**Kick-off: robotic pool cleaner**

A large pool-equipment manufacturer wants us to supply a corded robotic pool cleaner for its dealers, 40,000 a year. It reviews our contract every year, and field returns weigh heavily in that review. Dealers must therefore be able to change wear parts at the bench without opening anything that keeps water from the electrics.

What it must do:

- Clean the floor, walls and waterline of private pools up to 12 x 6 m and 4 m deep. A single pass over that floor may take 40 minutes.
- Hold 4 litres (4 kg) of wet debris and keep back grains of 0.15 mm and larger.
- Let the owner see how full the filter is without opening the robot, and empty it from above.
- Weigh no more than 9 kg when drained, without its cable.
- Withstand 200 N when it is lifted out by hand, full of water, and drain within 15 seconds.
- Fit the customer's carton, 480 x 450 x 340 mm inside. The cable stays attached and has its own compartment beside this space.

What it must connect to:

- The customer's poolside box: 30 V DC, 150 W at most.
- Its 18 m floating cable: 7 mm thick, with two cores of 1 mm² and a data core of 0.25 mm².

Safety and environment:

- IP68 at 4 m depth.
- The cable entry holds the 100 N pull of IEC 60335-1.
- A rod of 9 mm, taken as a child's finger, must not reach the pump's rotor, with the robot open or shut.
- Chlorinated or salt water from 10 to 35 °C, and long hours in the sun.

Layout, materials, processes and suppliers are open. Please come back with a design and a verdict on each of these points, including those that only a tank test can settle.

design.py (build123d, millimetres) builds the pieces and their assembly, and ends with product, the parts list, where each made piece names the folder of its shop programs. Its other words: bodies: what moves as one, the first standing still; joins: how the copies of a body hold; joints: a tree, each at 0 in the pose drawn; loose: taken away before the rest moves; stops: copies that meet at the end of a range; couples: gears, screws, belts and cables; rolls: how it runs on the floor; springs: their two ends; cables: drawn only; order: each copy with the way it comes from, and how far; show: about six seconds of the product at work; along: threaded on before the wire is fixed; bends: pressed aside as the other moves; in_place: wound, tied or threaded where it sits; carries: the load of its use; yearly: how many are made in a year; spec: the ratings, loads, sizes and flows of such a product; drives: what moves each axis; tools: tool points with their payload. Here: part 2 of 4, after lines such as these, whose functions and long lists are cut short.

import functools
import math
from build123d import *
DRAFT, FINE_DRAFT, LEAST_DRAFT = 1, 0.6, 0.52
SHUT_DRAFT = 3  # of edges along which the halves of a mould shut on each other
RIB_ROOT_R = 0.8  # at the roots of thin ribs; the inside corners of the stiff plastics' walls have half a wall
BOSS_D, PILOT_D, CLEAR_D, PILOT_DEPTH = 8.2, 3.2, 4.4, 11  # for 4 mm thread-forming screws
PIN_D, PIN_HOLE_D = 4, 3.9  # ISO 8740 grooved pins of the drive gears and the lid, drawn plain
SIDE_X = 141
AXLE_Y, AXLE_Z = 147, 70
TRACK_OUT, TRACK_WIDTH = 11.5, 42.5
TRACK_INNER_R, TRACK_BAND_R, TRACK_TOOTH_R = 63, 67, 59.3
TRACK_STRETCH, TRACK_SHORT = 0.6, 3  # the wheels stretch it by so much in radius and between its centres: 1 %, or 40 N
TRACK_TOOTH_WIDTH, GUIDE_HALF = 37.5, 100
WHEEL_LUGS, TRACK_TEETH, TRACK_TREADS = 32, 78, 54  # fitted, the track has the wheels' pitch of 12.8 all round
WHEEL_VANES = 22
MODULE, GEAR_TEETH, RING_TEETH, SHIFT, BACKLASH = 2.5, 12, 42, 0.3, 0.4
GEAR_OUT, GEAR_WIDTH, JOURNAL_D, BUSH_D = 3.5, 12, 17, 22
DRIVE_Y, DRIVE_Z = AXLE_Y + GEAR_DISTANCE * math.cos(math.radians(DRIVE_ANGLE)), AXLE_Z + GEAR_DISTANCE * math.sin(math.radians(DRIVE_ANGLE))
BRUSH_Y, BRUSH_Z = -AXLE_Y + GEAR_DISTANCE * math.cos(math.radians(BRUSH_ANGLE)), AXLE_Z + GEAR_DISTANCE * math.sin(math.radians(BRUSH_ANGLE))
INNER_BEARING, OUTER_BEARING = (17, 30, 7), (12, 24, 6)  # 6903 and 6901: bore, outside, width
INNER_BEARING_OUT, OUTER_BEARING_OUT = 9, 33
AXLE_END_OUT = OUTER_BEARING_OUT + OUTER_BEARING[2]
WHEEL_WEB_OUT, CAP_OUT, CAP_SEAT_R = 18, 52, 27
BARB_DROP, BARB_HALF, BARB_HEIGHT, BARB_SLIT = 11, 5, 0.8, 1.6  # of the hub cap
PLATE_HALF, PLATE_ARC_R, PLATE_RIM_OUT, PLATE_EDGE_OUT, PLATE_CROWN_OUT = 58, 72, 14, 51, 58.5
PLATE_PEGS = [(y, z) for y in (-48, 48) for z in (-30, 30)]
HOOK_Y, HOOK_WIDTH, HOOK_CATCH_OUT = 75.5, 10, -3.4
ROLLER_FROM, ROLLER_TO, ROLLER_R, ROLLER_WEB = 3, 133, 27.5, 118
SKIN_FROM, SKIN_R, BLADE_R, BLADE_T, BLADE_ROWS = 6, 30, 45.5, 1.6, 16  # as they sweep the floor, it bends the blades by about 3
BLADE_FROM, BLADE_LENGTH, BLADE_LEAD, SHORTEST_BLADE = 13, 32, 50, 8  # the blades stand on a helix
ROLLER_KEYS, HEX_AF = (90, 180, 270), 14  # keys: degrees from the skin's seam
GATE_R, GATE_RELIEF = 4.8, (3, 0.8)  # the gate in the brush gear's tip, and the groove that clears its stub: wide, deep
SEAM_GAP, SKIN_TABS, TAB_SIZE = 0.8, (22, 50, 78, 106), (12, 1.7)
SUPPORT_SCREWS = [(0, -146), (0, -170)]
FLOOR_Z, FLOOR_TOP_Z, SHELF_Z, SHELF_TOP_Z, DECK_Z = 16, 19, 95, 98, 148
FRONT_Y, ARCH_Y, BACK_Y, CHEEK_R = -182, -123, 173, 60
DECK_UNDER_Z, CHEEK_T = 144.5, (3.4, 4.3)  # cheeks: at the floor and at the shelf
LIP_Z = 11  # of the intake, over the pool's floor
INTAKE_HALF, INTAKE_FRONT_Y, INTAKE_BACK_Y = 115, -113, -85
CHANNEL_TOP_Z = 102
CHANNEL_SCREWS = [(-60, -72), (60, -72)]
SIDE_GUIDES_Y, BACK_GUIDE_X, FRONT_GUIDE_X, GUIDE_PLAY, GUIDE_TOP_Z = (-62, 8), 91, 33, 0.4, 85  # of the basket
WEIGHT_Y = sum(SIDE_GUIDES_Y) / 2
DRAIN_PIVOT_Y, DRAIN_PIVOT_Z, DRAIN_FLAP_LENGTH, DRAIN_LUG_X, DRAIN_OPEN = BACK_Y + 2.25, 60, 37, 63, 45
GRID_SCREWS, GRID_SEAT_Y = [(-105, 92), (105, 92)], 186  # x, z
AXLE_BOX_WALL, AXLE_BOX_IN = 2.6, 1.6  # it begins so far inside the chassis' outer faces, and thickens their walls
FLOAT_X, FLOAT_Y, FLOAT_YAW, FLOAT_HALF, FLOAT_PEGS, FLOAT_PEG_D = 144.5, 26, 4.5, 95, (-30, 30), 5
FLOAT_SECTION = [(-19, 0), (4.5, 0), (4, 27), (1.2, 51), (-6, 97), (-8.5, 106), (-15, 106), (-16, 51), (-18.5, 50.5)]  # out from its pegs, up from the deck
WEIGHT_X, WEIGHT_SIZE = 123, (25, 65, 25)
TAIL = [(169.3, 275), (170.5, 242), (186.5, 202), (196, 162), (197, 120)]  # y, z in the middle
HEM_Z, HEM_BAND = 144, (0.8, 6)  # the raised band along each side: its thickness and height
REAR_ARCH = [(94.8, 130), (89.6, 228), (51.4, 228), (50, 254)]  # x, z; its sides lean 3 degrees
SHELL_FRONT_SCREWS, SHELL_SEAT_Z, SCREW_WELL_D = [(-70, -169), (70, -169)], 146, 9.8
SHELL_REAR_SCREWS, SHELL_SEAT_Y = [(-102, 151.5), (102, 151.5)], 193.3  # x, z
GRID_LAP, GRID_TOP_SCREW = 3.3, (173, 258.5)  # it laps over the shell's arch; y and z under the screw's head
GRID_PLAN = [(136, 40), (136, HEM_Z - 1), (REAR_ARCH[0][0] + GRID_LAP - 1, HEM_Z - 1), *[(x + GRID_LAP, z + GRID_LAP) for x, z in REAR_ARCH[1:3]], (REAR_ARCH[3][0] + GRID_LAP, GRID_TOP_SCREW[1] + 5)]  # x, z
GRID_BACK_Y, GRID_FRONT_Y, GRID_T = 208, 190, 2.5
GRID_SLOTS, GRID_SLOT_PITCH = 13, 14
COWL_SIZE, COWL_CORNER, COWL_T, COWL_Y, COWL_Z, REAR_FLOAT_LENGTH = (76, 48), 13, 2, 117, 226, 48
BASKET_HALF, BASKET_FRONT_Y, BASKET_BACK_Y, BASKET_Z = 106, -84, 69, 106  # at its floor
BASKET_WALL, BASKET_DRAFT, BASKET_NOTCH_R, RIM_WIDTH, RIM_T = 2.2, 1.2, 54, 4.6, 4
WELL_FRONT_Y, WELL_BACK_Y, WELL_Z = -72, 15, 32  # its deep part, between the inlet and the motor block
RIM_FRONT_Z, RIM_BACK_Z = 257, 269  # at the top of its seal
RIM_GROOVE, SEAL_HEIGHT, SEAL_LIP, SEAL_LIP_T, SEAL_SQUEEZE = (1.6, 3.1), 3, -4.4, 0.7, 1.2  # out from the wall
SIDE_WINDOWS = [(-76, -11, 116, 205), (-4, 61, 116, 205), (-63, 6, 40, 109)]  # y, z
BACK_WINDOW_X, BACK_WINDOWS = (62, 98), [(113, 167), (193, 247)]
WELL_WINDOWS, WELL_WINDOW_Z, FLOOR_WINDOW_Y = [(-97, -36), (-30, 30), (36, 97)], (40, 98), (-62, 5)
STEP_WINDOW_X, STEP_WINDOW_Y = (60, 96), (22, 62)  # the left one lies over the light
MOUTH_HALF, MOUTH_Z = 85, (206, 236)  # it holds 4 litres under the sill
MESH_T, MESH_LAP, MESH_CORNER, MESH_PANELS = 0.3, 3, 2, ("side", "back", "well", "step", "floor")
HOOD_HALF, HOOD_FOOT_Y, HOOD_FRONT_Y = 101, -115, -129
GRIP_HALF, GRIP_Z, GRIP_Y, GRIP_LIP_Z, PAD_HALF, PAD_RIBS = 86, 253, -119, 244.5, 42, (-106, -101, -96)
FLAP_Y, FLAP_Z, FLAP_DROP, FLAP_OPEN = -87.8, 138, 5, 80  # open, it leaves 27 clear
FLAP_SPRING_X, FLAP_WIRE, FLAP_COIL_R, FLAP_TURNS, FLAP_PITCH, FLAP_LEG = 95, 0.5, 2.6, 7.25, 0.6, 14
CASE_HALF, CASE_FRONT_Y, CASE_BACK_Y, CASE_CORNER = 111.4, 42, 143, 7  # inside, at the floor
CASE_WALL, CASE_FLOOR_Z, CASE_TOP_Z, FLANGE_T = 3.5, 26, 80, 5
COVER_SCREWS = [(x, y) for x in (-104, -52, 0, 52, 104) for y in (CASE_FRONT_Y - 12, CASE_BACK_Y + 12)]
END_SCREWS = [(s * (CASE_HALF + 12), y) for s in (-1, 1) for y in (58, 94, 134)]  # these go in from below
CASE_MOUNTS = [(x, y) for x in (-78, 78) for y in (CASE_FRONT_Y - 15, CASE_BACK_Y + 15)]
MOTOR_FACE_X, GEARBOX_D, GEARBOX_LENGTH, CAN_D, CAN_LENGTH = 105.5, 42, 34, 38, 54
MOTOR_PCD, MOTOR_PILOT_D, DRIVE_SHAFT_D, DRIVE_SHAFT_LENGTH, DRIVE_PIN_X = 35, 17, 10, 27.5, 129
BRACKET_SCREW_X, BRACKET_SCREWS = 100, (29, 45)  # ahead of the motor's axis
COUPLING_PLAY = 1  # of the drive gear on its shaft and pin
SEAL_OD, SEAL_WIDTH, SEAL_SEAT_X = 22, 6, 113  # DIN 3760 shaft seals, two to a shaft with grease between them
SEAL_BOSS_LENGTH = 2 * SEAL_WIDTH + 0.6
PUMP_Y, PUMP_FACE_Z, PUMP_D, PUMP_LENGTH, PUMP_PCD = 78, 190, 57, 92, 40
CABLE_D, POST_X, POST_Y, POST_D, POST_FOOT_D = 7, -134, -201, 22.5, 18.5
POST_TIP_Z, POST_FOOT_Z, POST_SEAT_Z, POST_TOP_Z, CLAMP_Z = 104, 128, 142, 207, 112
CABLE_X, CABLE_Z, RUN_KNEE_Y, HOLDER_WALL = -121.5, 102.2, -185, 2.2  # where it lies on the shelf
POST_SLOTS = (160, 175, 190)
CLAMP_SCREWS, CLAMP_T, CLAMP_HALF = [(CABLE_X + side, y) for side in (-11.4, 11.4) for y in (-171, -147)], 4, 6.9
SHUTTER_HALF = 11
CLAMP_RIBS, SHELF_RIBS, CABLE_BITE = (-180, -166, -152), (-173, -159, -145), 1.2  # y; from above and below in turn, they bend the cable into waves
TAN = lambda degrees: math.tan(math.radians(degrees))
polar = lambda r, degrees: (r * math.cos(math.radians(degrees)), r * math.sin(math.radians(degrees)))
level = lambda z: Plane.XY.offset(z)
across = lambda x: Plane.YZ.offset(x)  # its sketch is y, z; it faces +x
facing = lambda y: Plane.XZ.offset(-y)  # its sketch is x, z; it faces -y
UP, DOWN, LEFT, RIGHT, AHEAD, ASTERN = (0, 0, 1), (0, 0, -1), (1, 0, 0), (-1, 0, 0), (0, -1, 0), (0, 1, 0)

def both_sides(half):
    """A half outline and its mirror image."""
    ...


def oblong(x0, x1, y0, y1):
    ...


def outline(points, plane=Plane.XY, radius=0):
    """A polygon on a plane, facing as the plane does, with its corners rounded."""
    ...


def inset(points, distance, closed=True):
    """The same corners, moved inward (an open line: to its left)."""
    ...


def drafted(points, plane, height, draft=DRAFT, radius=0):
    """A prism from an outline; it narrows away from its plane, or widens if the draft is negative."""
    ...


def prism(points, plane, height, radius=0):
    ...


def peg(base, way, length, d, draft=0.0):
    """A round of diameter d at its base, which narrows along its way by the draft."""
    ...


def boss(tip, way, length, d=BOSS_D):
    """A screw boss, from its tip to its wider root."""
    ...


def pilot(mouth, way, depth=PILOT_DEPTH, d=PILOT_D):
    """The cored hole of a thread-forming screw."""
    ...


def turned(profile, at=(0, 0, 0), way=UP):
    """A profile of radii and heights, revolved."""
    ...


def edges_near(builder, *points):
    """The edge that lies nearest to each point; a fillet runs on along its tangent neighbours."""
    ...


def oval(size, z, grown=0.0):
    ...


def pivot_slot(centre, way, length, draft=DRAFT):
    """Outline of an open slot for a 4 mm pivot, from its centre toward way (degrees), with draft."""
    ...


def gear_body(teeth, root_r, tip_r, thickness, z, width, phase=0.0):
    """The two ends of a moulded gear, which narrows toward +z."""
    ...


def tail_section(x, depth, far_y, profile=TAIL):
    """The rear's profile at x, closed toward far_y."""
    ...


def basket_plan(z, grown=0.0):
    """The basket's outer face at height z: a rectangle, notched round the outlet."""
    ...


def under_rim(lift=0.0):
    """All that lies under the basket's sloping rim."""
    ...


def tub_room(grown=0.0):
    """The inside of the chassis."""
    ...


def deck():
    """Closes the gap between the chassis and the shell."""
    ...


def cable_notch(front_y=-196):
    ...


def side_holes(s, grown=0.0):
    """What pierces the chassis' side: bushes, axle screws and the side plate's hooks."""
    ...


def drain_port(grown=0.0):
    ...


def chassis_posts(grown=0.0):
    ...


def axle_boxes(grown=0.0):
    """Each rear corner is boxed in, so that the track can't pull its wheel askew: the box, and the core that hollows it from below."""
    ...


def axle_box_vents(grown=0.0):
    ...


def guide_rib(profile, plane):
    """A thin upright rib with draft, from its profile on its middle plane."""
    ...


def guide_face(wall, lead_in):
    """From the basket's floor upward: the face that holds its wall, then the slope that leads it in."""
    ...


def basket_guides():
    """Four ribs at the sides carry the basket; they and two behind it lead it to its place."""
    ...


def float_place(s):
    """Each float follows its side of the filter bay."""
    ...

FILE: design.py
def make_chassis():
    cheek = [(BACK_Y, FLOOR_Z), (BACK_Y, DECK_Z - 2), (FRONT_Y, DECK_Z - 2), (FRONT_Y + 0.6, SHELF_Z - 3), *[(y - AXLE_Y, z + AXLE_Z) for y, z in (polar(CHEEK_R, a) for a in range(162, 240, 11))], (-170, FLOOR_Z)]
    arch = [(ARCH_Y + 0.1, FLOOR_Z - 5), (ARCH_Y - 1.4, 80), (ARCH_Y - 16, SHELF_Z), (-210, SHELF_Z), (-210, FLOOR_Z - 5)]
    with BuildPart() as chassis:
        extrude(outline(cheek, across(-SIDE_X)), amount=2 * SIDE_X)
        add(deck())
        add(tub_room(), mode=Mode.SUBTRACT)
        add(prism(arch, across(-SIDE_X), 2 * SIDE_X) & prism(both_sides([(SIDE_X - CHEEK_T[0], FLOOR_Z - 6), (SIDE_X - CHEEK_T[1], SHELF_Z + 1)]), facing(-100), 120), mode=Mode.SUBTRACT)  # brush arch
        add(prism(inset(channel_mouth(FLOOR_TOP_Z), -2.6), level(FLOOR_Z - 1), 5, 5.6), mode=Mode.SUBTRACT)
        # posts for the motor block and the shell
        add([post for post, _ in chassis_posts()])
        add([core for _, core in chassis_posts()], mode=Mode.SUBTRACT)
        add([pilot((x, y, CASE_TOP_Z - FLANGE_T), DOWN, 15) for x, y in CASE_MOUNTS] + [pilot((x, y, SHELL_SEAT_Z), DOWN, 15) for x, y in SHELL_FRONT_SCREWS], mode=Mode.SUBTRACT)
        add([boss((x, y, CLAMP_Z), DOWN, CLAMP_Z - SHELF_Z - 1) for x, y in CLAMP_SCREWS])
        fillet(chassis.edges(Select.LAST).group_by(Axis.Z)[-1], RIB_ROOT_R)  # clears the rounds under the cable holder's flange
        add([pilot((x, y, CLAMP_Z), DOWN, CLAMP_Z - SHELF_TOP_Z) for x, y in CLAMP_SCREWS], mode=Mode.SUBTRACT)
        add([drafted(oblong(CABLE_X - 4.2, CABLE_X + 4.2, y - 1, y + 1), level(SHELF_TOP_Z), CABLE_Z - CABLE_D / 2 + CABLE_BITE - SHELF_TOP_Z) for y in SHELF_RIBS])
        add(cable_notch(), mode=Mode.SUBTRACT)
        add([peg((x, y, FLOOR_Z - 1), UP, 5, CLEAR_D) for x, y in [*CHANNEL_SCREWS, (-WEIGHT_X, WEIGHT_Y), (WEIGHT_X, WEIGHT_Y)]] + [peg((x, y, SHELF_Z - 1), UP, 5, CLEAR_D) for x, y in SUPPORT_SCREWS], mode=Mode.SUBTRACT)
        add([float_place(s) * peg((0, y, 0), UP, 14, FLOAT_PEG_D, DRAFT) for y in FLOAT_PEGS for s in (-1, 1)])
        add(basket_guides())
        # boxes behind the rear axles, which let their air out astern
        add([box for box, _ in axle_boxes()])
        fillet(chassis.edges(Select.NEW), AXLE_BOX_WALL / 2)
        add([core for _, core in axle_boxes()] + axle_box_vents(), mode=Mode.SUBTRACT)
        # sides: axle bosses and the side plates' sockets
        for s in (-1, 1):
            add([boss((s * (SIDE_X + 26), y, AXLE_Z), (-s, 0, 0), 27, 9) for y in (-AXLE_Y, AXLE_Y)])
            add([turned([(5.7, -1), (8, -1), (7.7, 20), (5.92, 20)], (s * SIDE_X, y, AXLE_Z + z), (s, 0, 0)) for y, z in PLATE_PEGS])
            add(side_holes(s), mode=Mode.SUBTRACT)
        # rear: drain port with its lip, bosses for the grid and the shell
        add(drain_port(2))
        add(drain_port(), mode=Mode.SUBTRACT)
        add([boss((x, GRID_SEAT_Y, z), AHEAD, GRID_SEAT_Y - BACK_Y + 1) for x, z in GRID_SCREWS])
        add([pilot((x, GRID_SEAT_Y, z), AHEAD, 13) for x, z in GRID_SCREWS], mode=Mode.SUBTRACT)
        for x, z in SHELL_REAR_SCREWS:
            add(peg((x, SHELL_SEAT_Y, z), AHEAD, 12, 7.6))
            add(prism(both_sides([(3.9, -4), (3.8, 0)]), Plane((x, SHELL_SEAT_Y, z), (1, 0, 0), AHEAD), 12))
            add(pilot((x, SHELL_SEAT_Y, z), AHEAD, 13), mode=Mode.SUBTRACT)
    return chassis.part


def channel_mouth(z):
    """Outline of the inlet channel's passage at height z."""
    rise = (z - FLOOR_TOP_Z) / (CHANNEL_TOP_Z - FLOOR_TOP_Z)
    half = INTAKE_HALF + (HOOD_HALF - 4 - INTAKE_HALF) * rise
    return oblong(-half, half, INTAKE_FRONT_Y - 1 + 2.5 * rise, INTAKE_BACK_Y + 1.5 - 2 * rise)


def make_inlet_channel():
    ends = (FLOOR_TOP_Z, CHANNEL_TOP_Z)
    with BuildPart() as channel:
        loft([outline(inset(channel_mouth(z), -2.4), level(z), 5.4) for z in ends], ruled=True)
        extrude(outline(oblong(-INTAKE_HALF - 5, INTAKE_HALF + 5, INTAKE_FRONT_Y - 5.5, CHANNEL_SCREWS[0][1] + 7), level(FLOOR_TOP_Z), 4), amount=2.5)
        add([boss((x, y, FLOOR_TOP_Z + PILOT_DEPTH), DOWN, PILOT_DEPTH - 1) for x, y in CHANNEL_SCREWS])
        add([pilot((x, y, FLOOR_TOP_Z), UP, 12) for x, y in CHANNEL_SCREWS], mode=Mode.SUBTRACT)
        guide = [(WELL_FRONT_Y + 1.5, FLOOR_TOP_Z + 1), *guide_face(WELL_FRONT_Y, -10), (INTAKE_BACK_Y, GUIDE_TOP_Z), (INTAKE_BACK_Y, FLOOR_TOP_Z + 1)]
        add([guide_rib(guide, across(s * FRONT_GUIDE_X)) for s in (-1, 1)])  # lead the basket to its place
        loft([outline(channel_mouth(z), level(z), 3) for z in ends], ruled=True, mode=Mode.SUBTRACT)
        # lip that locates it in the floor and reaches down toward the dirt
        add(drafted(inset(channel_mouth(FLOOR_TOP_Z), -2.4), level(FLOOR_TOP_Z), LIP_Z - FLOOR_TOP_Z, radius=5.4))
        add(drafted(channel_mouth(FLOOR_TOP_Z), level(FLOOR_TOP_Z), LIP_Z - FLOOR_TOP_Z, -DRAFT, 3), mode=Mode.SUBTRACT)
    return channel.part


def make_basket_seal():
    """A collar that is stretched over the channel's top, with a thin lip for the basket's duct."""
    mouth, root, tip, width = channel_mouth(CHANNEL_TOP_Z), CHANNEL_TOP_Z + 1.5, BASKET_Z + 1, 6.7
    round_mouth = lambda z, out: outline(inset(mouth, -out), level(z), 3 + out)
    with BuildPart() as seal:
        extrude(outline(inset(mouth, -width - 0.2), level(CHANNEL_TOP_Z - 5), 4), amount=root - CHANNEL_TOP_Z + 5)
        loft([round_mouth(root, 1), round_mouth(tip, 2.9)], ruled=True)
        loft([round_mouth(CHANNEL_TOP_Z, 0), round_mouth(root, 0), round_mouth(tip, 2.1)], ruled=True, mode=Mode.SUBTRACT)
        loft([outline(inset(channel_mouth(z), -1.5), level(z), 4.5) for z in (CHANNEL_TOP_Z - 5, CHANNEL_TOP_Z)], ruled=True, mode=Mode.SUBTRACT)
    return seal.part


def grid_back(depth=0.0, half=150):
    """All that lies more than depth in front of the grid's outer face; above the hem its sheet lies on the shell's tail."""
    inner = GRID_BACK_Y - GRID_T - 0.1
    foot = [*TAIL[:4], (TAIL[3][0] + 0.5, HEM_Z - 2), (inner, 117), (inner, 20)]
    return Solid.extrude(Face(tail_section(0, depth - GRID_T - 0.1, 100, foot)), (2 * half, 0, 0)).moved(Location((-half, 0, 0)))


def grid_tray(depth=0.0):
    """The room inside the grid's lower rim."""
    return drafted(inset(oblong(-GRID_PLAN[0][0], GRID_PLAN[0][0], 0, 300), depth), facing(GRID_FRONT_Y - 30), -55, FINE_DRAFT)


def grid_band(half=150):
    """Between the lower and the upper edge of that rim, which lean toward each other."""
    return drafted(oblong(-half, half, GRID_PLAN[0][1], GRID_PLAN[1][1]), facing(GRID_FRONT_Y), -60, SHUT_DRAFT)


def below_band(half=150):
    return prism(oblong(-half, half, GRID_FRONT_Y, GRID_FRONT_Y + 60), Plane.XY, 60) - grid_band(half + 10)


def make_rear_grid():
    with BuildPart() as room:
        add(grid_back(GRID_T))
        add(grid_band() - grid_tray(GRID_T), mode=Mode.SUBTRACT)
        add([peg((x, GRID_SEAT_Y, z), ASTERN, 30, 14, -DRAFT) for x, z in GRID_SCREWS], mode=Mode.SUBTRACT)
        for s in (-1, 1):  # fins that hold the drain flap's pivots against the chassis
            fin = drafted(oblong(s * DRAIN_LUG_X - 1, s * DRAIN_LUG_X + 1, DRAIN_PIVOT_Z - 5, DRAIN_PIVOT_Z + 5), facing(BACK_Y + 0.1), -36, -FINE_DRAFT)
            add(fin - Solid.extrude(across(s * DRAIN_LUG_X - 3) * pivot_slot((DRAIN_PIVOT_Y, DRAIN_PIVOT_Z), 180, 4), (6, 0, 0)), mode=Mode.SUBTRACT)
        add(drafted(oblong(1.6 - REAR_ARCH[0][0], REAR_ARCH[0][0] - 1.6, DECK_Z + 0.1, DECK_Z + 2.5), facing(198), 10, FINE_DRAFT), mode=Mode.SUBTRACT)  # lip that lies on the deck
        stop_z = GRID_PLAN[0][1] + 2
        stop_y = DRAIN_PIVOT_Y + (DRAIN_PIVOT_Z - stop_z) * TAN(DRAIN_OPEN) + 1.25 / math.cos(math.radians(DRAIN_OPEN))
        add([drafted(oblong(x - 0.9, x + 0.9, stop_z, stop_z + 5), facing(stop_y), -14, -DRAFT) for x in (-1.5 * GRID_SLOT_PITCH, 1.5 * GRID_SLOT_PITCH)], mode=Mode.SUBTRACT)  # the flap's stops
    with BuildPart() as grid:
        extrude(outline(both_sides(GRID_PLAN), facing(220)), amount=70)
        add(grid_back(), mode=Mode.INTERSECT)
        add(grid_tray(), mode=Mode.INTERSECT)
        add(below_band(), mode=Mode.SUBTRACT)
        add(room.part, mode=Mode.SUBTRACT)
        # cowl of the rear float, open toward the outlet
        mouth = oblong(-COWL_SIZE[0] / 2, COWL_SIZE[0] / 2, COWL_Z - COWL_SIZE[1] / 2, COWL_Z + COWL_SIZE[1] / 2)
        cowl = drafted(mouth, facing(COWL_Y), -75, -FINE_DRAFT, COWL_CORNER) - drafted(inset(mouth, COWL_T), facing(COWL_Y), -75, FINE_DRAFT, COWL_CORNER - COWL_T)
        add(cowl & grid_back(GRID_T / 2))
        seat = (0, *GRID_TOP_SCREW)
        add(peg(seat, AHEAD, 1.5, 8.4, -DRAFT))
        add(peg(seat, AHEAD, 5, CLEAR_D), mode=Mode.SUBTRACT)
        with BuildSketch(facing(GRID_BACK_Y + 1)):
            with Locations((0, 78)), GridLocations(GRID_SLOT_PITCH, 32, GRID_SLOTS, 2):
                SlotOverall(27, 6, rotation=90)
        extrude(amount=4, mode=Mode.SUBTRACT)
        add([peg((x, GRID_SEAT_Y + 3, z), ASTERN, 30, 9.4, -DRAFT) for x, z in GRID_SCREWS], mode=Mode.SUBTRACT)
        add([peg((x, GRID_SEAT_Y - 1, z), ASTERN, 5, CLEAR_D) for x, z in GRID_SCREWS], mode=Mode.SUBTRACT)
    return grid.part


def make_drain_flap():
    """Hanging from its pivot."""
    with BuildPart() as flap:
        extrude(outline(oblong(1.6 - DRAIN_LUG_X, DRAIN_LUG_X - 1.6, -DRAIN_FLAP_LENGTH, 0), Plane.XZ), amount=1.25, both=True)
        Cylinder(PIN_D / 2 - 0.05, 2 * DRAIN_LUG_X + 6, rotation=(0, 90, 0))
    return flap.part


def make_float():
    """About its middle on the deck, the outer side toward +x; it reaches up between the shell's wall and its skirt."""
    with BuildPart() as block:
        extrude(outline(FLOAT_SECTION, Plane.XZ), amount=FLOAT_HALF, both=True)
        add(drafted(oblong(-30, 30, -FLOAT_HALF, FLOAT_HALF), Plane.XY, 110), mode=Mode.INTERSECT)
        add([peg((0, y, 0), UP, 15, FLOAT_PEG_D - 0.4, DRAFT) for y in FLOAT_PEGS], mode=Mode.SUBTRACT)
    return block.part


def make_rear_float():
    """It is pushed into the grid's cowl, along z; air and water pass its rounder corners."""
    width, height = [size - 2 * COWL_T + 0.4 for size in COWL_SIZE]
    with BuildPart() as block:
        add(drafted(oblong(-width / 2, width / 2, -height / 2, height / 2), Plane.XY, REAR_FLOAT_LENGTH, FINE_DRAFT, COWL_CORNER + 2))
    return block.part


def make_trim_weight():
    with BuildPart() as weight:
        Box(*WEIGHT_SIZE, align=(Align.CENTER, Align.CENTER, Align.MIN))
        add(turned([(0, 0), (2, 0), (2, 9), (1.65, 9), (1.65, 12), (0, 13)]), mode=Mode.SUBTRACT)  # M4
    return weight.part


def holder_run(depth=0.0):
    """Plan of the channel that leads the cable from the post into the chassis."""
    knee = Vector(CABLE_X - POST_X, RUN_KNEE_Y - POST_Y)
    middle = [tuple(knee.normalized() * (depth - HOLDER_WALL))[:2], (knee.X, knee.Y), (knee.X, CLAMP_SCREWS[1][1] - POST_Y + 6 + abs(depth))]
    return [*inset(middle, depth - CLAMP_HALF, closed=False), *reversed(inset(middle, CLAMP_HALF - depth, closed=False))]


def holder_passage():
    return drafted(holder_run(HOLDER_WALL), level(CLAMP_Z), -16, -SHUT_DRAFT)


def over_run(depth=0.0, height=POST_FOOT_Z - CLAMP_Z):
    return drafted(holder_run(depth), level(CLAMP_Z), height, -SHUT_DRAFT)


def holder_throat():
    """Where the cable bends out of the cup."""
    return turned([(0, CLAMP_Z), (POST_FOOT_D / 2 - 0.3, CLAMP_Z), (POST_FOOT_D / 2 - 0.15, POST_FOOT_Z), (0, POST_FOOT_Z)]) & over_run(HOLDER_WALL)


def make_cable_holder():
    """About the post's axis; its foot tapers, to keep 2.5 clear of the wheel."""
    screws = [(x - POST_X, y - POST_Y) for x, y in CLAMP_SCREWS]
    (left, _), (right, back) = screws[0], screws[-1]
    cable, wall, r = CABLE_X - POST_X, FRONT_Y - POST_Y + 3.3, POST_D / 2
    foot = [(-10, POST_TIP_Z), (6, POST_TIP_Z), (16, SHELF_TOP_Z + 0.3), (70, SHELF_TOP_Z + 0.3), (70, CLAMP_Z), (-10, CLAMP_Z)]
    with BuildPart() as holder:
        add(drafted(holder_run(), level(CLAMP_Z), -15, FINE_DRAFT) & prism(foot, across(-20), 50))
        extrude(outline(oblong(left - 4.5, right + 4.5, wall, back + 6), level(CLAMP_Z), 2), amount=CLAMP_T)
        fillet(edges_near(holder, *[(cable + s * CLAMP_HALF, back, CLAMP_Z) for s in (-1, 1)]), HOLDER_WALL / 2)
        add(turned([(0, POST_TIP_Z), (6, POST_TIP_Z), (r + 0.15, POST_FOOT_Z), (r - 0.1, POST_SEAT_Z), (0, POST_SEAT_Z)]))
        add(turned([(0, CLAMP_Z), (r + 0.45, CLAMP_Z), (r + 0.15, POST_FOOT_Z), (0, POST_FOOT_Z)]) & over_run())
        add(over_run(height=CLAMP_T))
        add(drafted(oblong(cable - SHUTTER_HALF, cable + SHUTTER_HALF, wall, wall + 2.4), level(CLAMP_Z + CLAMP_T), DECK_Z - CLAMP_Z - CLAMP_T, FINE_DRAFT))  # laps behind the notch
        add(turned([(0, POST_TIP_Z), (3.6, POST_TIP_Z), (POST_FOOT_D / 2 - 0.15, POST_FOOT_Z), (POST_FOOT_D / 2, POST_SEAT_Z), (0, POST_SEAT_Z)]), mode=Mode.SUBTRACT)
        add([holder_passage(), holder_throat()], mode=Mode.SUBTRACT)
        fillet(edges_near(holder, *[(cable + s * (CLAMP_HALF - HOLDER_WALL), back, CLAMP_Z) for s in (-1, 1)], (cable, wall + 2.4, CLAMP_Z + CLAMP_T)), HOLDER_WALL / 2)
        add([drafted(oblong(cable - 5.5, cable + 5.5, y - POST_Y - 1, y - POST_Y + 1), level(CLAMP_Z), CABLE_Z + CABLE_D / 2 - CABLE_BITE - CLAMP_Z) for y in CLAMP_RIBS])
        fillet(edges_near(holder, *[(cable, y - POST_Y + side, CLAMP_Z) for y in CLAMP_RIBS for side in (-1, 1)]), RIB_ROOT_R)
        add([peg((x, y, CLAMP_Z), UP, CLAMP_T, CLEAR_D) for x, y in screws], mode=Mode.SUBTRACT)
    return holder.part


def make_bend_relief():
    r, bore = POST_D / 2, CABLE_D / 2 + 0.1
    with BuildPart() as relief:
        with BuildSketch(Plane.XZ):
            with BuildLine():
                Polyline((r - 0.8, POST_TOP_Z - 10), *[(r - 0.05 * k * k - 0.05, z) for k, z in enumerate(POST_SLOTS, 1)][::-1], (r, POST_SEAT_Z), (POST_FOOT_D / 2 + 0.35, POST_SEAT_Z), (POST_FOOT_D / 2 + 0.25, POST_FOOT_Z + 1), (POST_FOOT_D / 2 - 0.5, POST_FOOT_Z), (bore + 0.6, POST_FOOT_Z), (bore, POST_FOOT_Z + 6), (bore, POST_TOP_Z), (bore + 1.5, POST_TOP_Z))
                RadiusArc((bore + 1.5, POST_TOP_Z), (r - 0.8, POST_TOP_Z - 10), 11.5)
            make_face()
        revolve(axis=Axis.Z)
        for z in POST_SLOTS:  # slots that let it bend
            with BuildSketch(level(z - 1.25)):
                with GridLocations(0, r + 8, 1, 2):
                    Rectangle(2 * r + 2, r)
                Circle(bore + 2.5, mode=Mode.SUBTRACT)
            extrude(amount=2.5, mode=Mode.SUBTRACT)
    return relief.part


# ---------------------------------------------------------------- Running gear: z points out from the chassis' side
def round_the_track(count, r, first):
    """Places at radius r, evenly pitched along the band's middle from the loop's ends."""
    mid_r, centre = (TRACK_INNER_R + TRACK_BAND_R) / 2, AXLE_Y - TRACK_SHORT / 2
    bend = math.pi * mid_r / 2
    places = []
    for k in range(count // 2):
        along = (k + first) * 4 * (bend + centre) / count
        straight = min(max(along - bend, 0), 2 * centre)
        angle = math.degrees((along - straight) / mid_r)
        x, y = polar(r, angle)
        places += [Location((s * (centre - straight + x), s * y), angle + 90 - 90 * s) for s in (-1, 1)]
    return places


def make_track():
    """Flat in x, y; x is the direction of travel."""
    run, lean = 2 * AXLE_Y - TRACK_SHORT, TRACK_WIDTH * TAN(LEAST_DRAFT)
    tooth, tread = [(1, 3.3), (TRACK_TOOTH_R - TRACK_INNER_R, 2.1), (TRACK_TOOTH_R - TRACK_INNER_R, -2.1), (1, -3.3)], [(-0.5, 3), (3, 1.2), (3, -1.2), (-0.5, -3)]
    with BuildPart() as track:
        with BuildSketch():
            SlotCenterToCenter(run, 2 * TRACK_BAND_R)
            with Locations(round_the_track(TRACK_TREADS, TRACK_BAND_R, 0.5)):
                add(outline(tread))
        extrude(amount=TRACK_WIDTH)
        loft([oval((run + 2 * TRACK_INNER_R, 2 * TRACK_INNER_R), z, grown) for z, grown in ((0, lean), (TRACK_WIDTH, 0))], ruled=True, mode=Mode.SUBTRACT)
        with Locations(round_the_track(TRACK_TEETH, TRACK_INNER_R, 0)):
            add(drafted(tooth, level(TRACK_TOOTH_WIDTH), -TRACK_TOOTH_WIDTH, LEAST_DRAFT))
    return track.part


def barb_windows():
    """Where the hub cap hooks into the wheel."""
    return [drafted(oblong(s * (CAP_SEAT_R - 1.5), s * (CAP_SEAT_R + 4), -BARB_HALF - 0.4, BARB_HALF + 0.4), level(CAP_OUT - BARB_DROP), WHEEL_WEB_OUT - 1 + BARB_DROP - CAP_OUT, -SHUT_DRAFT) for s in (-1, 1)]


def make_wheel():
    inner_r, outer_r = INNER_BEARING[1] / 2 - 0.02, OUTER_BEARING[1] / 2 - 0.02
    seat_end = INNER_BEARING_OUT + INNER_BEARING[2]
    inner_seat = [(inner_r + 0.4, INNER_BEARING_OUT), (inner_r, INNER_BEARING_OUT + 0.8), (inner_r, seat_end), (13.6, seat_end)]
    ring_r = MODULE * RING_TEETH / 2
    root_r, tip_r = ring_r + MODULE * (1.25 + SHIFT), ring_r - 1.5
    back, web, flange, front = 3, WHEEL_WEB_OUT, TRACK_OUT - 0.5, TRACK_OUT + TRACK_WIDTH - 0.5
    section = [
        *inner_seat, (10.6, OUTER_BEARING_OUT - 2), (10.6, OUTER_BEARING_OUT),  # hub
        (outer_r, OUTER_BEARING_OUT), (outer_r, AXLE_END_OUT - 0.8), (outer_r + 0.4, AXLE_END_OUT), (outer_r + 2.5, AXLE_END_OUT), (outer_r + 2.7, OUTER_BEARING_OUT - 3), (16, web + 3),
        (CAP_SEAT_R - 0.2, web + 3), (CAP_SEAT_R + 0.11, CAP_OUT - 0.6), (CAP_SEAT_R + 0.7, CAP_OUT),  # seat of the cap
        (39, CAP_OUT), (48, CAP_OUT - 12), (52.8, web + 2.3), (56.1, web + 2.3), (56.5, front), (58.4, front), (58.8, flange),  # cone and drum
        (65.9, flange), (66, back), (63.6, back), (63.4, flange - 2.5), (58.6, flange - 2.5), (58.5, back), (40, back), (40, web),  # flange that guides the track
        (50.6, web), (45.3, CAP_OUT - 13), (37.6, CAP_OUT - 2.8), (CAP_SEAT_R + 3, CAP_OUT - 2.8), (CAP_SEAT_R + 2.4, web), (inner_r + 2.9, web), (inner_r + 2.7, INNER_BEARING_OUT),
    ]
    vane = prism([(37, CAP_OUT - 1), (38, CAP_OUT + 2), (57.3, front - 1), (57.3, web + 1.5), (52, web + 1.5), (47, CAP_OUT - 12.5)], facing(3), 6) & drafted(oblong(30, 62, -1.05, 1.05), level(web), 40, FINE_DRAFT)
    lug = drafted(oblong(57.5, TRACK_INNER_R + TRACK_STRETCH, -1.4, 1.4), level(flange - 1), TRACK_WIDTH - 4, LEAST_DRAFT)
    with BuildPart() as wheel:
        revolve(outline(section, Plane.XZ), Axis.Z)
        loft(gear_body(RING_TEETH, tip_r, root_r, MODULE * (math.pi / 2 + 2 * SHIFT * TAN(20)) + BACKLASH, back, web - back), ruled=True, mode=Mode.SUBTRACT)  # ring gear
        add(turned([*inner_seat, (13.3, web), (inner_r + 2.9, web), (inner_r + 2.7, INNER_BEARING_OUT)]))
        add(barb_windows(), mode=Mode.SUBTRACT)
        with PolarLocations(0, 2, 180 / WHEEL_VANES):  # notches for prying off the cap
            add(drafted(oblong(31, 44, -3, 3), level(CAP_OUT - 1.2), 3, -DRAFT), mode=Mode.SUBTRACT)
        with PolarLocations(0, WHEEL_VANES):
            add(vane)
        with PolarLocations(0, WHEEL_LUGS, 180 / WHEEL_LUGS):
            add(lug)
    return wheel.part


def make_hub_cap():
    r = CAP_SEAT_R
    with BuildPart() as cap:
        with BuildSketch(Plane.XZ):
            with BuildLine():
                Polyline((31, 4.5), (36.55, 1.6), (36.6, 0), (r + 0.05, 0), (r - 0.15, -BARB_DROP - 4), (r - 1.8, -BARB_DROP - 4), (r - 2, 2.7))
                Spline((r - 2, 2.7), (12, 4), (4, 4.3))
                Polyline((4, 4.3), (0, 4.3), (0, 6.5), (3, 6.5), (4, 7))
                Spline((4, 7), (17, 6.3), (31, 4.5))
            make_face()
        revolve(axis=Axis.Z)
        barb = turned([(r - 1, 0.2 - BARB_DROP), (r - 0.3, 0.2 - BARB_DROP), (r + BARB_HEIGHT, -BARB_DROP - 0.9), (r + BARB_HEIGHT, -BARB_DROP - 1.3), (r - 0.3, -BARB_DROP - 3.8), (r - 1, -BARB_DROP - 3.8)])  # its back slopes, so that it lets go
        add(barb & prism(oblong(-2 * r, 2 * r, -BARB_HALF, BARB_HALF), Plane.XY, -20))
        add([drafted(oblong(-2 * r, 2 * r, s * BARB_HALF, s * (BARB_HALF + BARB_SLIT)), level(-2), -BARB_DROP - 3, -DRAFT) for s in (-1, 1)], mode=Mode.SUBTRACT)
    return cap.part


def make_axle_sleeve():
    big, small = INNER_BEARING[0] / 2 - 0.01, OUTER_BEARING[0] / 2 - 0.01
    with BuildPart() as sleeve:
        section = [(4.85, 0), (20, 0), (20, 2.7), (big + 1.1, 2.7), (big + 1, INNER_BEARING_OUT), (big, INNER_BEARING_OUT), (big, INNER_BEARING_OUT + INNER_BEARING[2]), (big - 0.3, INNER_BEARING_OUT + INNER_BEARING[2] + 0.5),
                   (small + 1.4, OUTER_BEARING_OUT), (small, OUTER_BEARING_OUT), (small, AXLE_END_OUT - 0.6), (small - 0.4, AXLE_END_OUT - 0.1), (CLEAR_D / 2 + 0.1, AXLE_END_OUT - 0.1), (CLEAR_D / 2 + 0.2, OUTER_BEARING_OUT - 1), (4.5, OUTER_BEARING_OUT - 3)]
        revolve(outline(section, Plane.XZ), Axis.Z)
    return sleeve.part


def make_outer_bearing():
    with BuildPart() as bush:
        bore, end = JOURNAL_D / 2 + 0.15, ROLLER_TO + 0.4 - SIDE_X
        revolve(outline([(bore, GEAR_OUT - 0.7), (bore + 0.3, GEAR_OUT - 0.4), (13, GEAR_OUT - 0.4), (13, 0), (BUSH_D / 2 + 0.03, 0), (BUSH_D / 2 + 0.03, -3.8), (BUSH_D / 2 - 0.5, end), (bore - 0.1, end)], Plane.XZ), Axis.Z)
    return bush.part


def pinion(phase=0.0):
    """The 12 teeth that both small gears share."""
    pitch_r = MODULE * GEAR_TEETH / 2
    return gear_body(GEAR_TEETH, pitch_r - MODULE * (1.25 - SHIFT), pitch_r + MODULE * (0.9 + SHIFT), MODULE * (math.pi / 2 + 2 * SHIFT * TAN(20)), GEAR_OUT, GEAR_WIDTH, phase)

def make_drive_gear():
    """It runs in the chassis' bush and floats on its shaft, whose cross pin lies in the slot along x; the wheel's web keeps it on."""
    hub_end, pin = SEAL_SEAT_X + SEAL_BOSS_LENGTH + 0.6 - SIDE_X, DRIVE_PIN_X - SIDE_X
    bore_end, slot = MOTOR_FACE_X + DRIVE_SHAFT_LENGTH + 3 - SIDE_X, (PIN_D + COUPLING_PLAY) / 2 - 0.1
    with BuildPart() as gear:
        loft(pinion(180 / GEAR_TEETH), ruled=True)
        add(peg((0, 0, GEAR_OUT), DOWN, GEAR_OUT - hub_end, JOURNAL_D, LEAST_DRAFT))
        add(peg((0, 0, GEAR_OUT + GEAR_WIDTH), UP, WHEEL_WEB_OUT - 0.6 - GEAR_OUT - GEAR_WIDTH, 24.6, DRAFT))  # thrust collar
        add([peg((0, 0, GEAR_OUT + 2.8), UP, GEAR_WIDTH, 21, -DRAFT), peg((0, 0, bore_end + 3), UP, GEAR_WIDTH, 11, -DRAFT)], mode=Mode.SUBTRACT)
        add(peg((0, 0, bore_end), DOWN, bore_end - hub_end, DRIVE_SHAFT_D + COUPLING_PLAY, -DRAFT), mode=Mode.SUBTRACT)
        root = pin + 4 - slot  # the slot ends in a half round, as the drive reverses on its prongs
        add(prism(both_sides([(slot + 0.7, hub_end), (slot + 0.05, hub_end + 0.7), (slot, root)]), across(-JOURNAL_D), 2 * JOURNAL_D), mode=Mode.SUBTRACT)
        add(peg((-JOURNAL_D, 0, root), LEFT, 2 * JOURNAL_D, 2 * slot), mode=Mode.SUBTRACT)
    return gear.part


def hexagon(across_flats):
    return [polar(across_flats / math.sqrt(3), 60 * k) for k in range(6)]


def make_brush_gear():
    shoulder, tip = ROLLER_TO - SIDE_X, ROLLER_WEB + 3 - SIDE_X
    with BuildPart() as gear:
        loft(pinion(), ruled=True)
        add(peg((0, 0, GEAR_OUT), DOWN, GEAR_OUT - shoulder, JOURNAL_D, LEAST_DRAFT))
        add(drafted(hexagon(HEX_AF), level(shoulder), tip - shoulder, FINE_DRAFT))
        add(peg((0, 0, GEAR_OUT + 2.8), UP, GEAR_WIDTH, 21, -DRAFT), mode=Mode.SUBTRACT)
        add(peg((0, 0, tip + 3), UP, 30, 9.6, -DRAFT), mode=Mode.SUBTRACT)
        add(peg((0, 0, tip), UP, 4, CLEAR_D), mode=Mode.SUBTRACT)
    return gear.part


def plate_outline(depth=0.0):
    """The side plate's rim, drafted toward its face."""
    body = drafted(inset(oblong(-116, 116, -PLATE_HALF, PLATE_HALF), depth), level(PLATE_RIM_OUT), 50)
    return body.cut(*[peg((x, 0, PLATE_RIM_OUT), UP, 50, 2 * (PLATE_ARC_R + depth), -DRAFT) for x in (-AXLE_Y, AXLE_Y)])


def plate_crown(depth=0.0):
    top = Edge.make_three_point_arc((-PLATE_HALF - 2, PLATE_EDGE_OUT - 0.5 - depth), (0, PLATE_CROWN_OUT - depth), (PLATE_HALF + 2, PLATE_EDGE_OUT - 0.5 - depth))
    sides = Wire.make_polygon([top @ 1, (PLATE_HALF + 2, 0), (-PLATE_HALF - 2, 0), top @ 0], close=False)
    return Solid.extrude(across(-120) * Face(Wire([top, *sides.edges()])), (240, 0, 0))


def hook_taper(x0, x1, tip, inside=0.0):
    """The width of a side plate's hook, which narrows from its root."""
    half = HOOK_WIDTH / 2 + 0.6 - inside
    return drafted(oblong(x0, x1, -half, half), level(PLATE_RIM_OUT + 1), tip - PLATE_RIM_OUT - 1, SHUT_DRAFT)


def make_side_plate():
    """Flat in x, y; x is the direction of travel. Its hooks are pressed back from inside, with the basket out."""
    hook = [(HOOK_Y - 2.7, PLATE_RIM_OUT + 1), (HOOK_Y - 0.3, PLATE_RIM_OUT + 1), (HOOK_Y - 0.2, PLATE_RIM_OUT), (HOOK_Y, HOOK_CATCH_OUT), (HOOK_Y + 1.1, HOOK_CATCH_OUT), (HOOK_Y + 1.1, HOOK_CATCH_OUT - 1), (HOOK_Y - 1, -9), (HOOK_Y - 2.2, -9)]
    teeth = TRACK_OUT + TRACK_TOOTH_WIDTH + 0.4  # the track's teeth run behind a lip, which keeps it on the wheels
    guide = [(PLATE_HALF - 1.5, teeth - 0.1), (TRACK_INNER_R - 0.6, teeth + 0.1), (TRACK_INNER_R - 0.6, PLATE_EDGE_OUT + 0.2), (PLATE_HALF - 1.5, PLATE_EDGE_OUT + 0.2)]
    with BuildPart() as room:
        add(plate_outline(2.4) & plate_crown(2.6))
        add([turned([(3.4, 0), (5.6, 0), (6.2, 60), (2.8, 60)], (x, y, 0)) for x, y in PLATE_PEGS], mode=Mode.SUBTRACT)
    with BuildPart() as plate:
        add(plate_outline() & plate_crown())
        add(room.part, mode=Mode.SUBTRACT)
        add([turned([(3.4, 0), (5.6, 0), (5.6 + PLATE_RIM_OUT / 100, PLATE_RIM_OUT), (3.4 - PLATE_RIM_OUT / 100, PLATE_RIM_OUT)], (x, y, 0)) for x, y in PLATE_PEGS])
        with PolarLocations(0, 2):
            add(prism(guide, across(-GUIDE_HALF), 2 * GUIDE_HALF))
            add(prism(hook, facing(HOOK_WIDTH), 2 * HOOK_WIDTH) & hook_taper(60, 90, -15))
    return plate.part


# ---------------------------------------------------------------- Brushes: z points out from the centre plane
def roller_keys():
    return [Rot(0, 0, angle) * drafted(oblong(ROLLER_R - 4, ROLLER_R + 1.2, -1.9, 1.9), level(SKIN_FROM), ROLLER_TO - SKIN_FROM, LEAST_DRAFT) for angle in ROLLER_KEYS]


def tab_slots():
    """Through the roller's wall; each takes a tab from both edges of the skin."""
    length, half = TAB_SIZE[0] + 0.4, SEAM_GAP / 2 + TAB_SIZE[1]
    return [drafted(oblong(-half, half, z - length / 2, z + length / 2), across(ROLLER_R - 5), 6, -FINE_DRAFT) for z in SKIN_TABS]


def make_roller():
    lean = lambda z: (z - ROLLER_FROM) * TAN(LEAST_DRAFT)
    r = ROLLER_R
    with BuildPart() as roller:
        section = [(r - 2.4, ROLLER_FROM + RIB_ROOT_R), (r - 2.4 + RIB_ROOT_R, ROLLER_FROM), (SKIN_R, ROLLER_FROM), (SKIN_R, SKIN_FROM), (r, SKIN_FROM), (r - lean(ROLLER_TO), ROLLER_TO), (r - 3.4, ROLLER_TO), (r - 3.6, ROLLER_WEB + 3), (10.6, ROLLER_WEB + 3), (10.4, ROLLER_TO), (0, ROLLER_TO),
                   (0, ROLLER_WEB - 9), (BOSS_D / 2, ROLLER_WEB - 9), (BOSS_D / 2 + 0.1, ROLLER_WEB), (r - 2.4 - lean(ROLLER_WEB), ROLLER_WEB)]
        revolve(outline(section, Plane.XZ), Axis.Z)
        add([key - peg((0, 0, ROLLER_FROM), UP, 140, 2 * r - 2, LEAST_DRAFT) for key in roller_keys()])
        add(tab_slots(), mode=Mode.SUBTRACT)
        add(drafted(hexagon(HEX_AF + 0.15), level(ROLLER_TO), ROLLER_WEB + 3 - ROLLER_TO, FINE_DRAFT), mode=Mode.SUBTRACT)
        add(pilot((0, 0, ROLLER_WEB + 3), DOWN, 13), mode=Mode.SUBTRACT)
        relief = [(GATE_R + x, z) for x, z in both_sides([(GATE_RELIEF[0] / 2, 0), (GATE_RELIEF[0] / 2 - 0.2, GATE_RELIEF[1])])]
        add(turned(relief, (0, 0, ROLLER_WEB + 3), DOWN), mode=Mode.SUBTRACT)
        add([peg((*polar(18, 45 + 90 * k), ROLLER_WEB - 1), UP, 5, 7) for k in range(4)], mode=Mode.SUBTRACT)  # let the air out
    return roller.part


def make_brush_skin():
    """A strip that is wrapped round its roller and tabbed into it. It is moulded rolled up, not flat"""
    section = [(SKIN_R - 2, -BLADE_T / 2), (BLADE_R, -BLADE_T / 3), (BLADE_R, BLADE_T / 3), (SKIN_R - 2, BLADE_T / 2)]
    blades, tabs = [], []
    for k in range(-BLADE_ROWS, 3 * BLADE_ROWS):
        start = BLADE_FROM + BLADE_LEAD * k / BLADE_ROWS
        start, end = max(start, SKIN_FROM), min(start + BLADE_LENGTH, ROLLER_TO)
        if end - start >= SHORTEST_BLADE and k % BLADE_ROWS:  # the seam's row is left out, for the thumb that presses the tabs home
            blades.append(Rot(0, 0, 360 * k / BLADE_ROWS) * prism(section, level(start), end - start))
    for z in SKIN_TABS:  # their barbs catch under the roller's wall
        face, edge, back = ROLLER_R - (z - SKIN_FROM) * TAN(LEAST_DRAFT), SEAM_GAP / 2, SEAM_GAP / 2 + TAB_SIZE[1]
        tab = [(face + 1, edge), (face + 1, back), (face - 2.7, back), (face - 2.9, back + 0.7), (face - 5.5, back - 0.6), (face - 5.5, edge)]
        tabs += [prism([(r, s * side) for r, side in tab], level(z - TAB_SIZE[0] / 2), TAB_SIZE[0]) for s in (-1, 1)]
    with BuildPart() as skin:
        add(peg((0, 0, SKIN_FROM), UP, ROLLER_TO - SKIN_FROM, 2 * SKIN_R, LEAST_DRAFT))
        add(blades)
        add(peg((0, 0, SKIN_FROM), UP, ROLLER_TO - SKIN_FROM, 2 * ROLLER_R, LEAST_DRAFT), mode=Mode.SUBTRACT)
        add([*roller_keys(), prism(oblong(0, SKIN_R + 1, -SEAM_GAP / 2, SEAM_GAP / 2), Plane.XY, ROLLER_TO + 1)], mode=Mode.SUBTRACT)
        add(tabs)
    return skin.part


def make_roller_support():
    """About the brush axis, which lies along x."""
    top, journal = SHELF_Z - BRUSH_Z, 2 * (ROLLER_R - 2.4) - 0.5
    (_, back), (_, front) = [(x, y - BRUSH_Y) for x, y in SUPPORT_SCREWS]
    with BuildPart() as support:
        with BuildSketch(Plane.YZ):
            Circle(SKIN_R - 1)
            add(outline([(front - 12, 20), (back - 4, 10), (back + 4, top - 14), (back + 4, top), (front - 12, top)]))
            Circle(journal / 2 - 1, mode=Mode.SUBTRACT)
        extrude(amount=1.5, both=True)
        for way in (LEFT, RIGHT):
            add(turned([(journal / 2 - 2.6, 0), (journal / 2, 0), (journal / 2 - 0.12, 12), (journal / 2 - 0.7, 13), (journal / 2 - 2.4, 13)], way=way))
            add(turned([(journal / 2 - 1, 0), (SKIN_R - 3, 0), (SKIN_R - 3, ROLLER_FROM - 0.4), (journal / 2 - 1, ROLLER_FROM - 0.4)], way=way))
        roots = [(1.5, SKIN_R - 3), (ROLLER_FROM - 0.4, journal / 2)]
        fillet(edges_near(support, *[(s * x, *polar(r, -45)) for x, r in roots for s in (-1, 1)]), RIB_ROOT_R)
        add([peg((0, y, top), DOWN, PILOT_DEPTH + 2, BOSS_D) for y in (back, front)])
        add([pilot((0, y, top), DOWN) for y in (back, front)], mode=Mode.SUBTRACT)
    return support.part


# ---------------------------------------------------------------- Filter
def basket_wall(way, well=False):
    """The plane of one outer face of the basket or its well: its sketch is the distance along it and the height."""
    reach = {LEFT: BASKET_HALF, RIGHT: BASKET_HALF, AHEAD: -(WELL_FRONT_Y if well else BASKET_FRONT_Y), ASTERN: WELL_BACK_Y if well else BASKET_BACK_Y}[way]
    out = Vector(way)
    return Plane(out * (reach - BASKET_Z * TAN(BASKET_DRAFT)), Vector(UP).cross(out), out - Vector(UP) * TAN(BASKET_DRAFT))


def basket_room(depth=0.0, top=RIM_BACK_Z + 3):
    """The basket as one solid, depth inside its outer face."""
    step_z = BASKET_Z + depth
    out = lambda z: (z - BASKET_Z) * TAN(BASKET_DRAFT) - depth
    tub = lambda front, back, low, high: drafted(inset(oblong(-BASKET_HALF, BASKET_HALF, front, back), -out(low)), level(low), high - low, -BASKET_DRAFT, 5 + out(low))
    notch = peg((0, PUMP_Y, step_z), UP, top - step_z, 2 * (BASKET_NOTCH_R - out(step_z)), BASKET_DRAFT)
    return tub(BASKET_FRONT_Y, BASKET_BACK_Y, step_z, top) - notch + tub(WELL_FRONT_Y, WELL_BACK_Y, WELL_Z + depth, step_z)


def rim_band(inner, outer, low, high):
    """A band along the sloping rim, between two distances out from the wall and two heights."""
    plan = Pos(0, 0, 5) * (basket_plan(RIM_BACK_Z, outer) - basket_plan(RIM_BACK_Z, inner)).face()
    return (Solid.extrude(plan, (0, 0, -40)) & under_rim(high)) - under_rim(low)


def basket_windows(way):
    frames = {
        LEFT: [oblong(*window) for window in SIDE_WINDOWS],
        RIGHT: [oblong(-b, -a, *z) for a, b, *z in SIDE_WINDOWS],
        ASTERN: [oblong(s * BACK_WINDOW_X[0], s * BACK_WINDOW_X[1], *z) for s in (-1, 1) for z in BACK_WINDOWS],
        AHEAD: [oblong(-MOUTH_HALF, MOUTH_HALF, *MOUTH_Z)],
    }[way]
    faces = [outline(frame, basket_wall(way).offset(1), 3) for frame in frames]
    if way in (AHEAD, ASTERN):
        faces += [outline(oblong(*x, *WELL_WINDOW_Z), basket_wall(way, True).offset(1), 3) for x in WELL_WINDOWS]
    return [Solid.extrude(face, Vector(way) * -4) for face in faces]


def make_filter_basket():
    """The frame, which is moulded on to its panels of mesh."""
    floors = [(oblong(*x, *FLOOR_WINDOW_Y), WELL_Z) for x in WELL_WINDOWS] + [(oblong(s * STEP_WINDOW_X[0], s * STEP_WINDOW_X[1], *STEP_WINDOW_Y), BASKET_Z) for s in (-1, 1)]
    with BuildPart() as basket:
        add(basket_room() & under_rim(-SEAL_HEIGHT))
        add(rim_band(-1, RIM_WIDTH, -SEAL_HEIGHT - RIM_T, -SEAL_HEIGHT))
        add(rim_band(*RIM_GROOVE, -SEAL_HEIGHT - 2, 0), mode=Mode.SUBTRACT)
        add(basket_room(BASKET_WALL), mode=Mode.SUBTRACT)
        for way in (LEFT, RIGHT, ASTERN, AHEAD):
            add(basket_windows(way), mode=Mode.SUBTRACT)
        add([prism(window, level(z - 1), 4, 3) for window, z in floors], mode=Mode.SUBTRACT)
        add(basket_meshes(), mode=Mode.SUBTRACT)
        for s in (-1, 1):  # keys that locate the hood and close the flap's bearings
            x = s * (HOOD_HALF - 1.25)
            add(prism(oblong(x - 1, x + 1, FLAP_Z - 2, FLAP_Z + 2), facing(BASKET_FRONT_Y), BASKET_FRONT_Y - FLAP_Y - PIN_D / 2 - 0.1))
    return basket.part


def make_rim_seal():
    """A tongue in the rim's groove, and a thin lip that the lid's rib presses down"""
    with BuildPart() as seal:
        add(rim_band(RIM_GROOVE[0] - 0.3, RIM_GROOVE[1] + 0.3, -SEAL_HEIGHT - 2, 0))
        add(rim_band(SEAL_LIP, RIM_GROOVE[1], -SEAL_LIP_T, 0))
    return seal.part


def mesh_plan(panel):
    """The corners of a panel, which laps over its windows."""
    about_middle = lambda along, up: oblong((along[0] - along[1]) / 2, (along[1] - along[0]) / 2, (up[0] - up[1]) / 2, (up[1] - up[0]) / 2)
    (front, _, sill, head), (_, back, _, _), (well_front, well_back, foot, _) = SIDE_WINDOWS
    across_well = WELL_WINDOWS[0][0], WELL_WINDOWS[-1][1]
    windows = {
        "side": [(y, z - sill) for y, z in ((well_front, foot), (well_back, foot), (well_back, sill), (back, sill), (back, head), (front, head), (front, sill), (well_front, sill))],
        "back": about_middle(BACK_WINDOW_X, BACK_WINDOWS[0]),
        "well": about_middle(across_well, WELL_WINDOW_Z),
        "floor": about_middle(across_well, FLOOR_WINDOW_Y),
        "step": about_middle(STEP_WINDOW_X, STEP_WINDOW_Y),
    }
    return inset(windows[panel], -MESH_LAP)


def mesh_places(panel):
    """The panels lie flush in the frame's inner face, so that the flow presses them on to it."""
    inside = lambda way, along, z, well=False: basket_wall(way, well).location * Pos(along, z, -BASKET_WALL)
    floor = lambda x, y, z: Location((x, y, z + BASKET_WALL - MESH_T))
    return {
        "side": [inside(LEFT, 0, SIDE_WINDOWS[0][2]), inside(RIGHT, 0, SIDE_WINDOWS[0][2]) * Pos(0, 0, MESH_T) * Rot(0, 180, 0)],
        "back": [inside(ASTERN, s * sum(BACK_WINDOW_X) / 2, sum(z) / 2) for z in BACK_WINDOWS for s in (-1, 1)],
        "well": [inside(way, 0, sum(WELL_WINDOW_Z) / 2, True) for way in (AHEAD, ASTERN)],
        "floor": [floor(0, sum(FLOOR_WINDOW_Y) / 2, WELL_Z)],
        "step": [floor(s * sum(STEP_WINDOW_X) / 2, sum(STEP_WINDOW_Y) / 2, BASKET_Z) for s in (-1, 1)],
    }[panel]


def basket_meshes():
    return [place * mesh(panel) for panel in MESH_PANELS for place in mesh_places(panel)]


def mesh(panel):
    with BuildPart() as cloth:
        extrude(outline(mesh_plan(panel), radius=MESH_CORNER), amount=MESH_T)
    return cloth.part


def make_side_mesh():
    return mesh("side")


def make_back_mesh():
    return mesh("back")


def make_well_mesh():
    return mesh("well")


def make_step_mesh():
    return mesh("step")


def make_floor_mesh():
    return mesh("floor")


def duct(depth=0.0, open_below=0.0):
    """The hood's riser, depth inside its outer face."""
    side = inset([(HOOD_FOOT_Y, BASKET_Z - 20), (HOOD_FOOT_Y, BASKET_Z + 3), (HOOD_FRONT_Y, FLAP_Z - 11), (HOOD_FRONT_Y, 218), (-96, 240), (-78, 242)], -depth, closed=False)
    body = prism([*side, (side[-1][0], side[0][1])], across(-120), 240)
    return body & drafted(oblong(-HOOD_HALF + depth, HOOD_HALF - depth, BASKET_Z - open_below, 260), facing(BASKET_FRONT_Y + 6), 60, FINE_DRAFT)


def flap_bearings():
    return Solid.extrude(across(-140) * pivot_slot((FLAP_Y, FLAP_Z), 0, 5, SHUT_DRAFT), (280, 0, 0))


def under_lip():
    """All that lies under the edge of the grip's lip, in a plane that falls to the rear."""
    edge = [(y, GRIP_LIP_Z + (GRIP_Y - y) * TAN(SHUT_DRAFT)) for y in (-140, -70)]
    return prism([*edge, (-70, 200), (-140, 200)], across(-HOOD_HALF), 2 * HOOD_HALF)


def under_grip():
    """The room for the fingers."""
    return drafted(oblong(3 - GRIP_HALF, GRIP_HALF - 3, 205, GRIP_Z), facing(-80), 55, -FINE_DRAFT) & under_lip()


def behind_lip():
    """The room for the fingertips."""
    return drafted(oblong(3 - GRIP_HALF, GRIP_HALF - 3, GRIP_LIP_Z - 5, GRIP_Z - 3.6), facing(GRIP_Y + 2.8), -40, -FINE_DRAFT) - under_lip()


def make_filter_hood():
    rim_y = basket_plan(RIM_BACK_Z, RIM_WIDTH).bounding_box().min.Y
    with BuildPart() as hood:
        add(duct(0, 0.1) & prism(oblong(-120, 120, -140, -70), level(BASKET_Z), 170))
        # grip with a downturned lip, and a ribbed pad for the thumb
        add(drafted(oblong(-GRIP_HALF, GRIP_HALF, 215, GRIP_Z), facing(BASKET_FRONT_Y), BASKET_FRONT_Y - GRIP_Y, FINE_DRAFT))
        add([under_grip() - duct(), behind_lip()], mode=Mode.SUBTRACT)
        add(drafted(both_sides([(PAD_HALF + 4, GRIP_LIP_Z - 2.5), (PAD_HALF, GRIP_LIP_Z + 1.5)]), facing(GRIP_Y + 2.8), 4, -DRAFT), mode=Mode.SUBTRACT)
        add(drafted(oblong(-PAD_HALF, PAD_HALF, PAD_RIBS[0] - 2, PAD_RIBS[-1] + 2), level(GRIP_Z - 1), 1.8))
        add([drafted(oblong(1 - PAD_HALF, PAD_HALF - 1, y - 1.1, y + 1.1), level(GRIP_Z + 0.8), 1.2, 10) for y in PAD_RIBS])
        add(prism(oblong(-120, 120, rim_y, -70), level(RIM_FRONT_Z - SEAL_HEIGHT - RIM_T - 0.9), 12), mode=Mode.SUBTRACT)  # it abuts the basket's rim
        add([prism([(-120, 223), (-119, 230), (-109, 231), (-109, 229.5)], across(x - 0.8), 1.6) for x in (-30, 30)])
        add(duct(2.4, 10), mode=Mode.SUBTRACT)
        add(drafted(oblong(-HOOD_HALF + 2, HOOD_HALF - 2, FLAP_Z - FLAP_DROP - 2.4, FLAP_Z - FLAP_DROP), facing(HOOD_FRONT_Y + 2), -4, DRAFT))  # the flap's seat
        extrude(outline(oblong(-130, 130, 90, 270), basket_wall(AHEAD)), amount=-20, mode=Mode.SUBTRACT)
        add(flap_bearings(), mode=Mode.SUBTRACT)
    return hood.part


def make_inlet_flap():
    """About its pivot, shut."""
    half, length, notch = HOOD_HALF - 3.3, FLAP_Y - HOOD_FRONT_Y - 3, FLAP_SPRING_X - FLAP_TURNS * FLAP_PITCH - 1.4
    with BuildPart() as flap:
        extrude(outline([(-half, 0), (-half, -length), (half, -length), (half, -4), (notch, -4), (notch, 0)], level(-FLAP_DROP)), amount=FLAP_DROP - FLAP_COIL_R - FLAP_WIRE / 2)
        extrude(outline([(-1.95, 0), (-2.2, -FLAP_DROP), (1.2, -FLAP_DROP), (1.95, 0)], across(-half)), amount=half + notch)
        Cylinder(PIN_D / 2 - 0.05, 2 * HOOD_HALF, rotation=(0, 90, 0))
    return flap.part


def make_flap_spring():
    """About its coil, which lies along z."""
    rise = FLAP_TURNS * FLAP_PITCH
    with BuildPart() as spring:
        with BuildSketch(level(-FLAP_WIRE / 2)):
            Circle(FLAP_COIL_R + FLAP_WIRE / 2)
            Circle(FLAP_COIL_R - FLAP_WIRE / 2, mode=Mode.SUBTRACT)
        extrude(amount=rise + FLAP_WIRE)
        add(peg((FLAP_COIL_R - 0.01, 0, 0.01), AHEAD, FLAP_LEG, FLAP_WIRE))
        add(peg((0, FLAP_COIL_R - 0.01, rise - 0.01), RIGHT, FLAP_LEG, FLAP_WIRE))
    return spring.part


# ---------------------------------------------------------------- Motor block
def case_plan(grown, z):
    return outline(oblong(-CASE_HALF - grown, CASE_HALF + grown, CASE_FRONT_Y - grown, CASE_BACK_Y + grown), level(z), CASE_CORNER + grown)


def flange_plan(z, mounts=()):
    with BuildSketch() as plan:
        add(case_plan(9, 0))
        for (x, y), width in [(at, 10) for at in COVER_SCREWS] + [(at, 13) for at in mounts]:
            with Locations((x, y + math.copysign(5, PUMP_Y - y))):
                SlotCenterToCenter(10, width, rotation=90)
        with Locations([(x - math.copysign(5, x), y) for x, y in END_SCREWS]):
            SlotCenterToCenter(10, 10)
    return Pos(0, 0, z) * plan.face()


def motor_screws():
    return [polar(MOTOR_PCD / 2, 45 + 90 * k) for k in range(4)]


def bracket_screws():
    return [(s * BRACKET_SCREW_X, DRIVE_Y - ahead) for s in (-1, 1) for ahead in BRACKET_SCREWS]
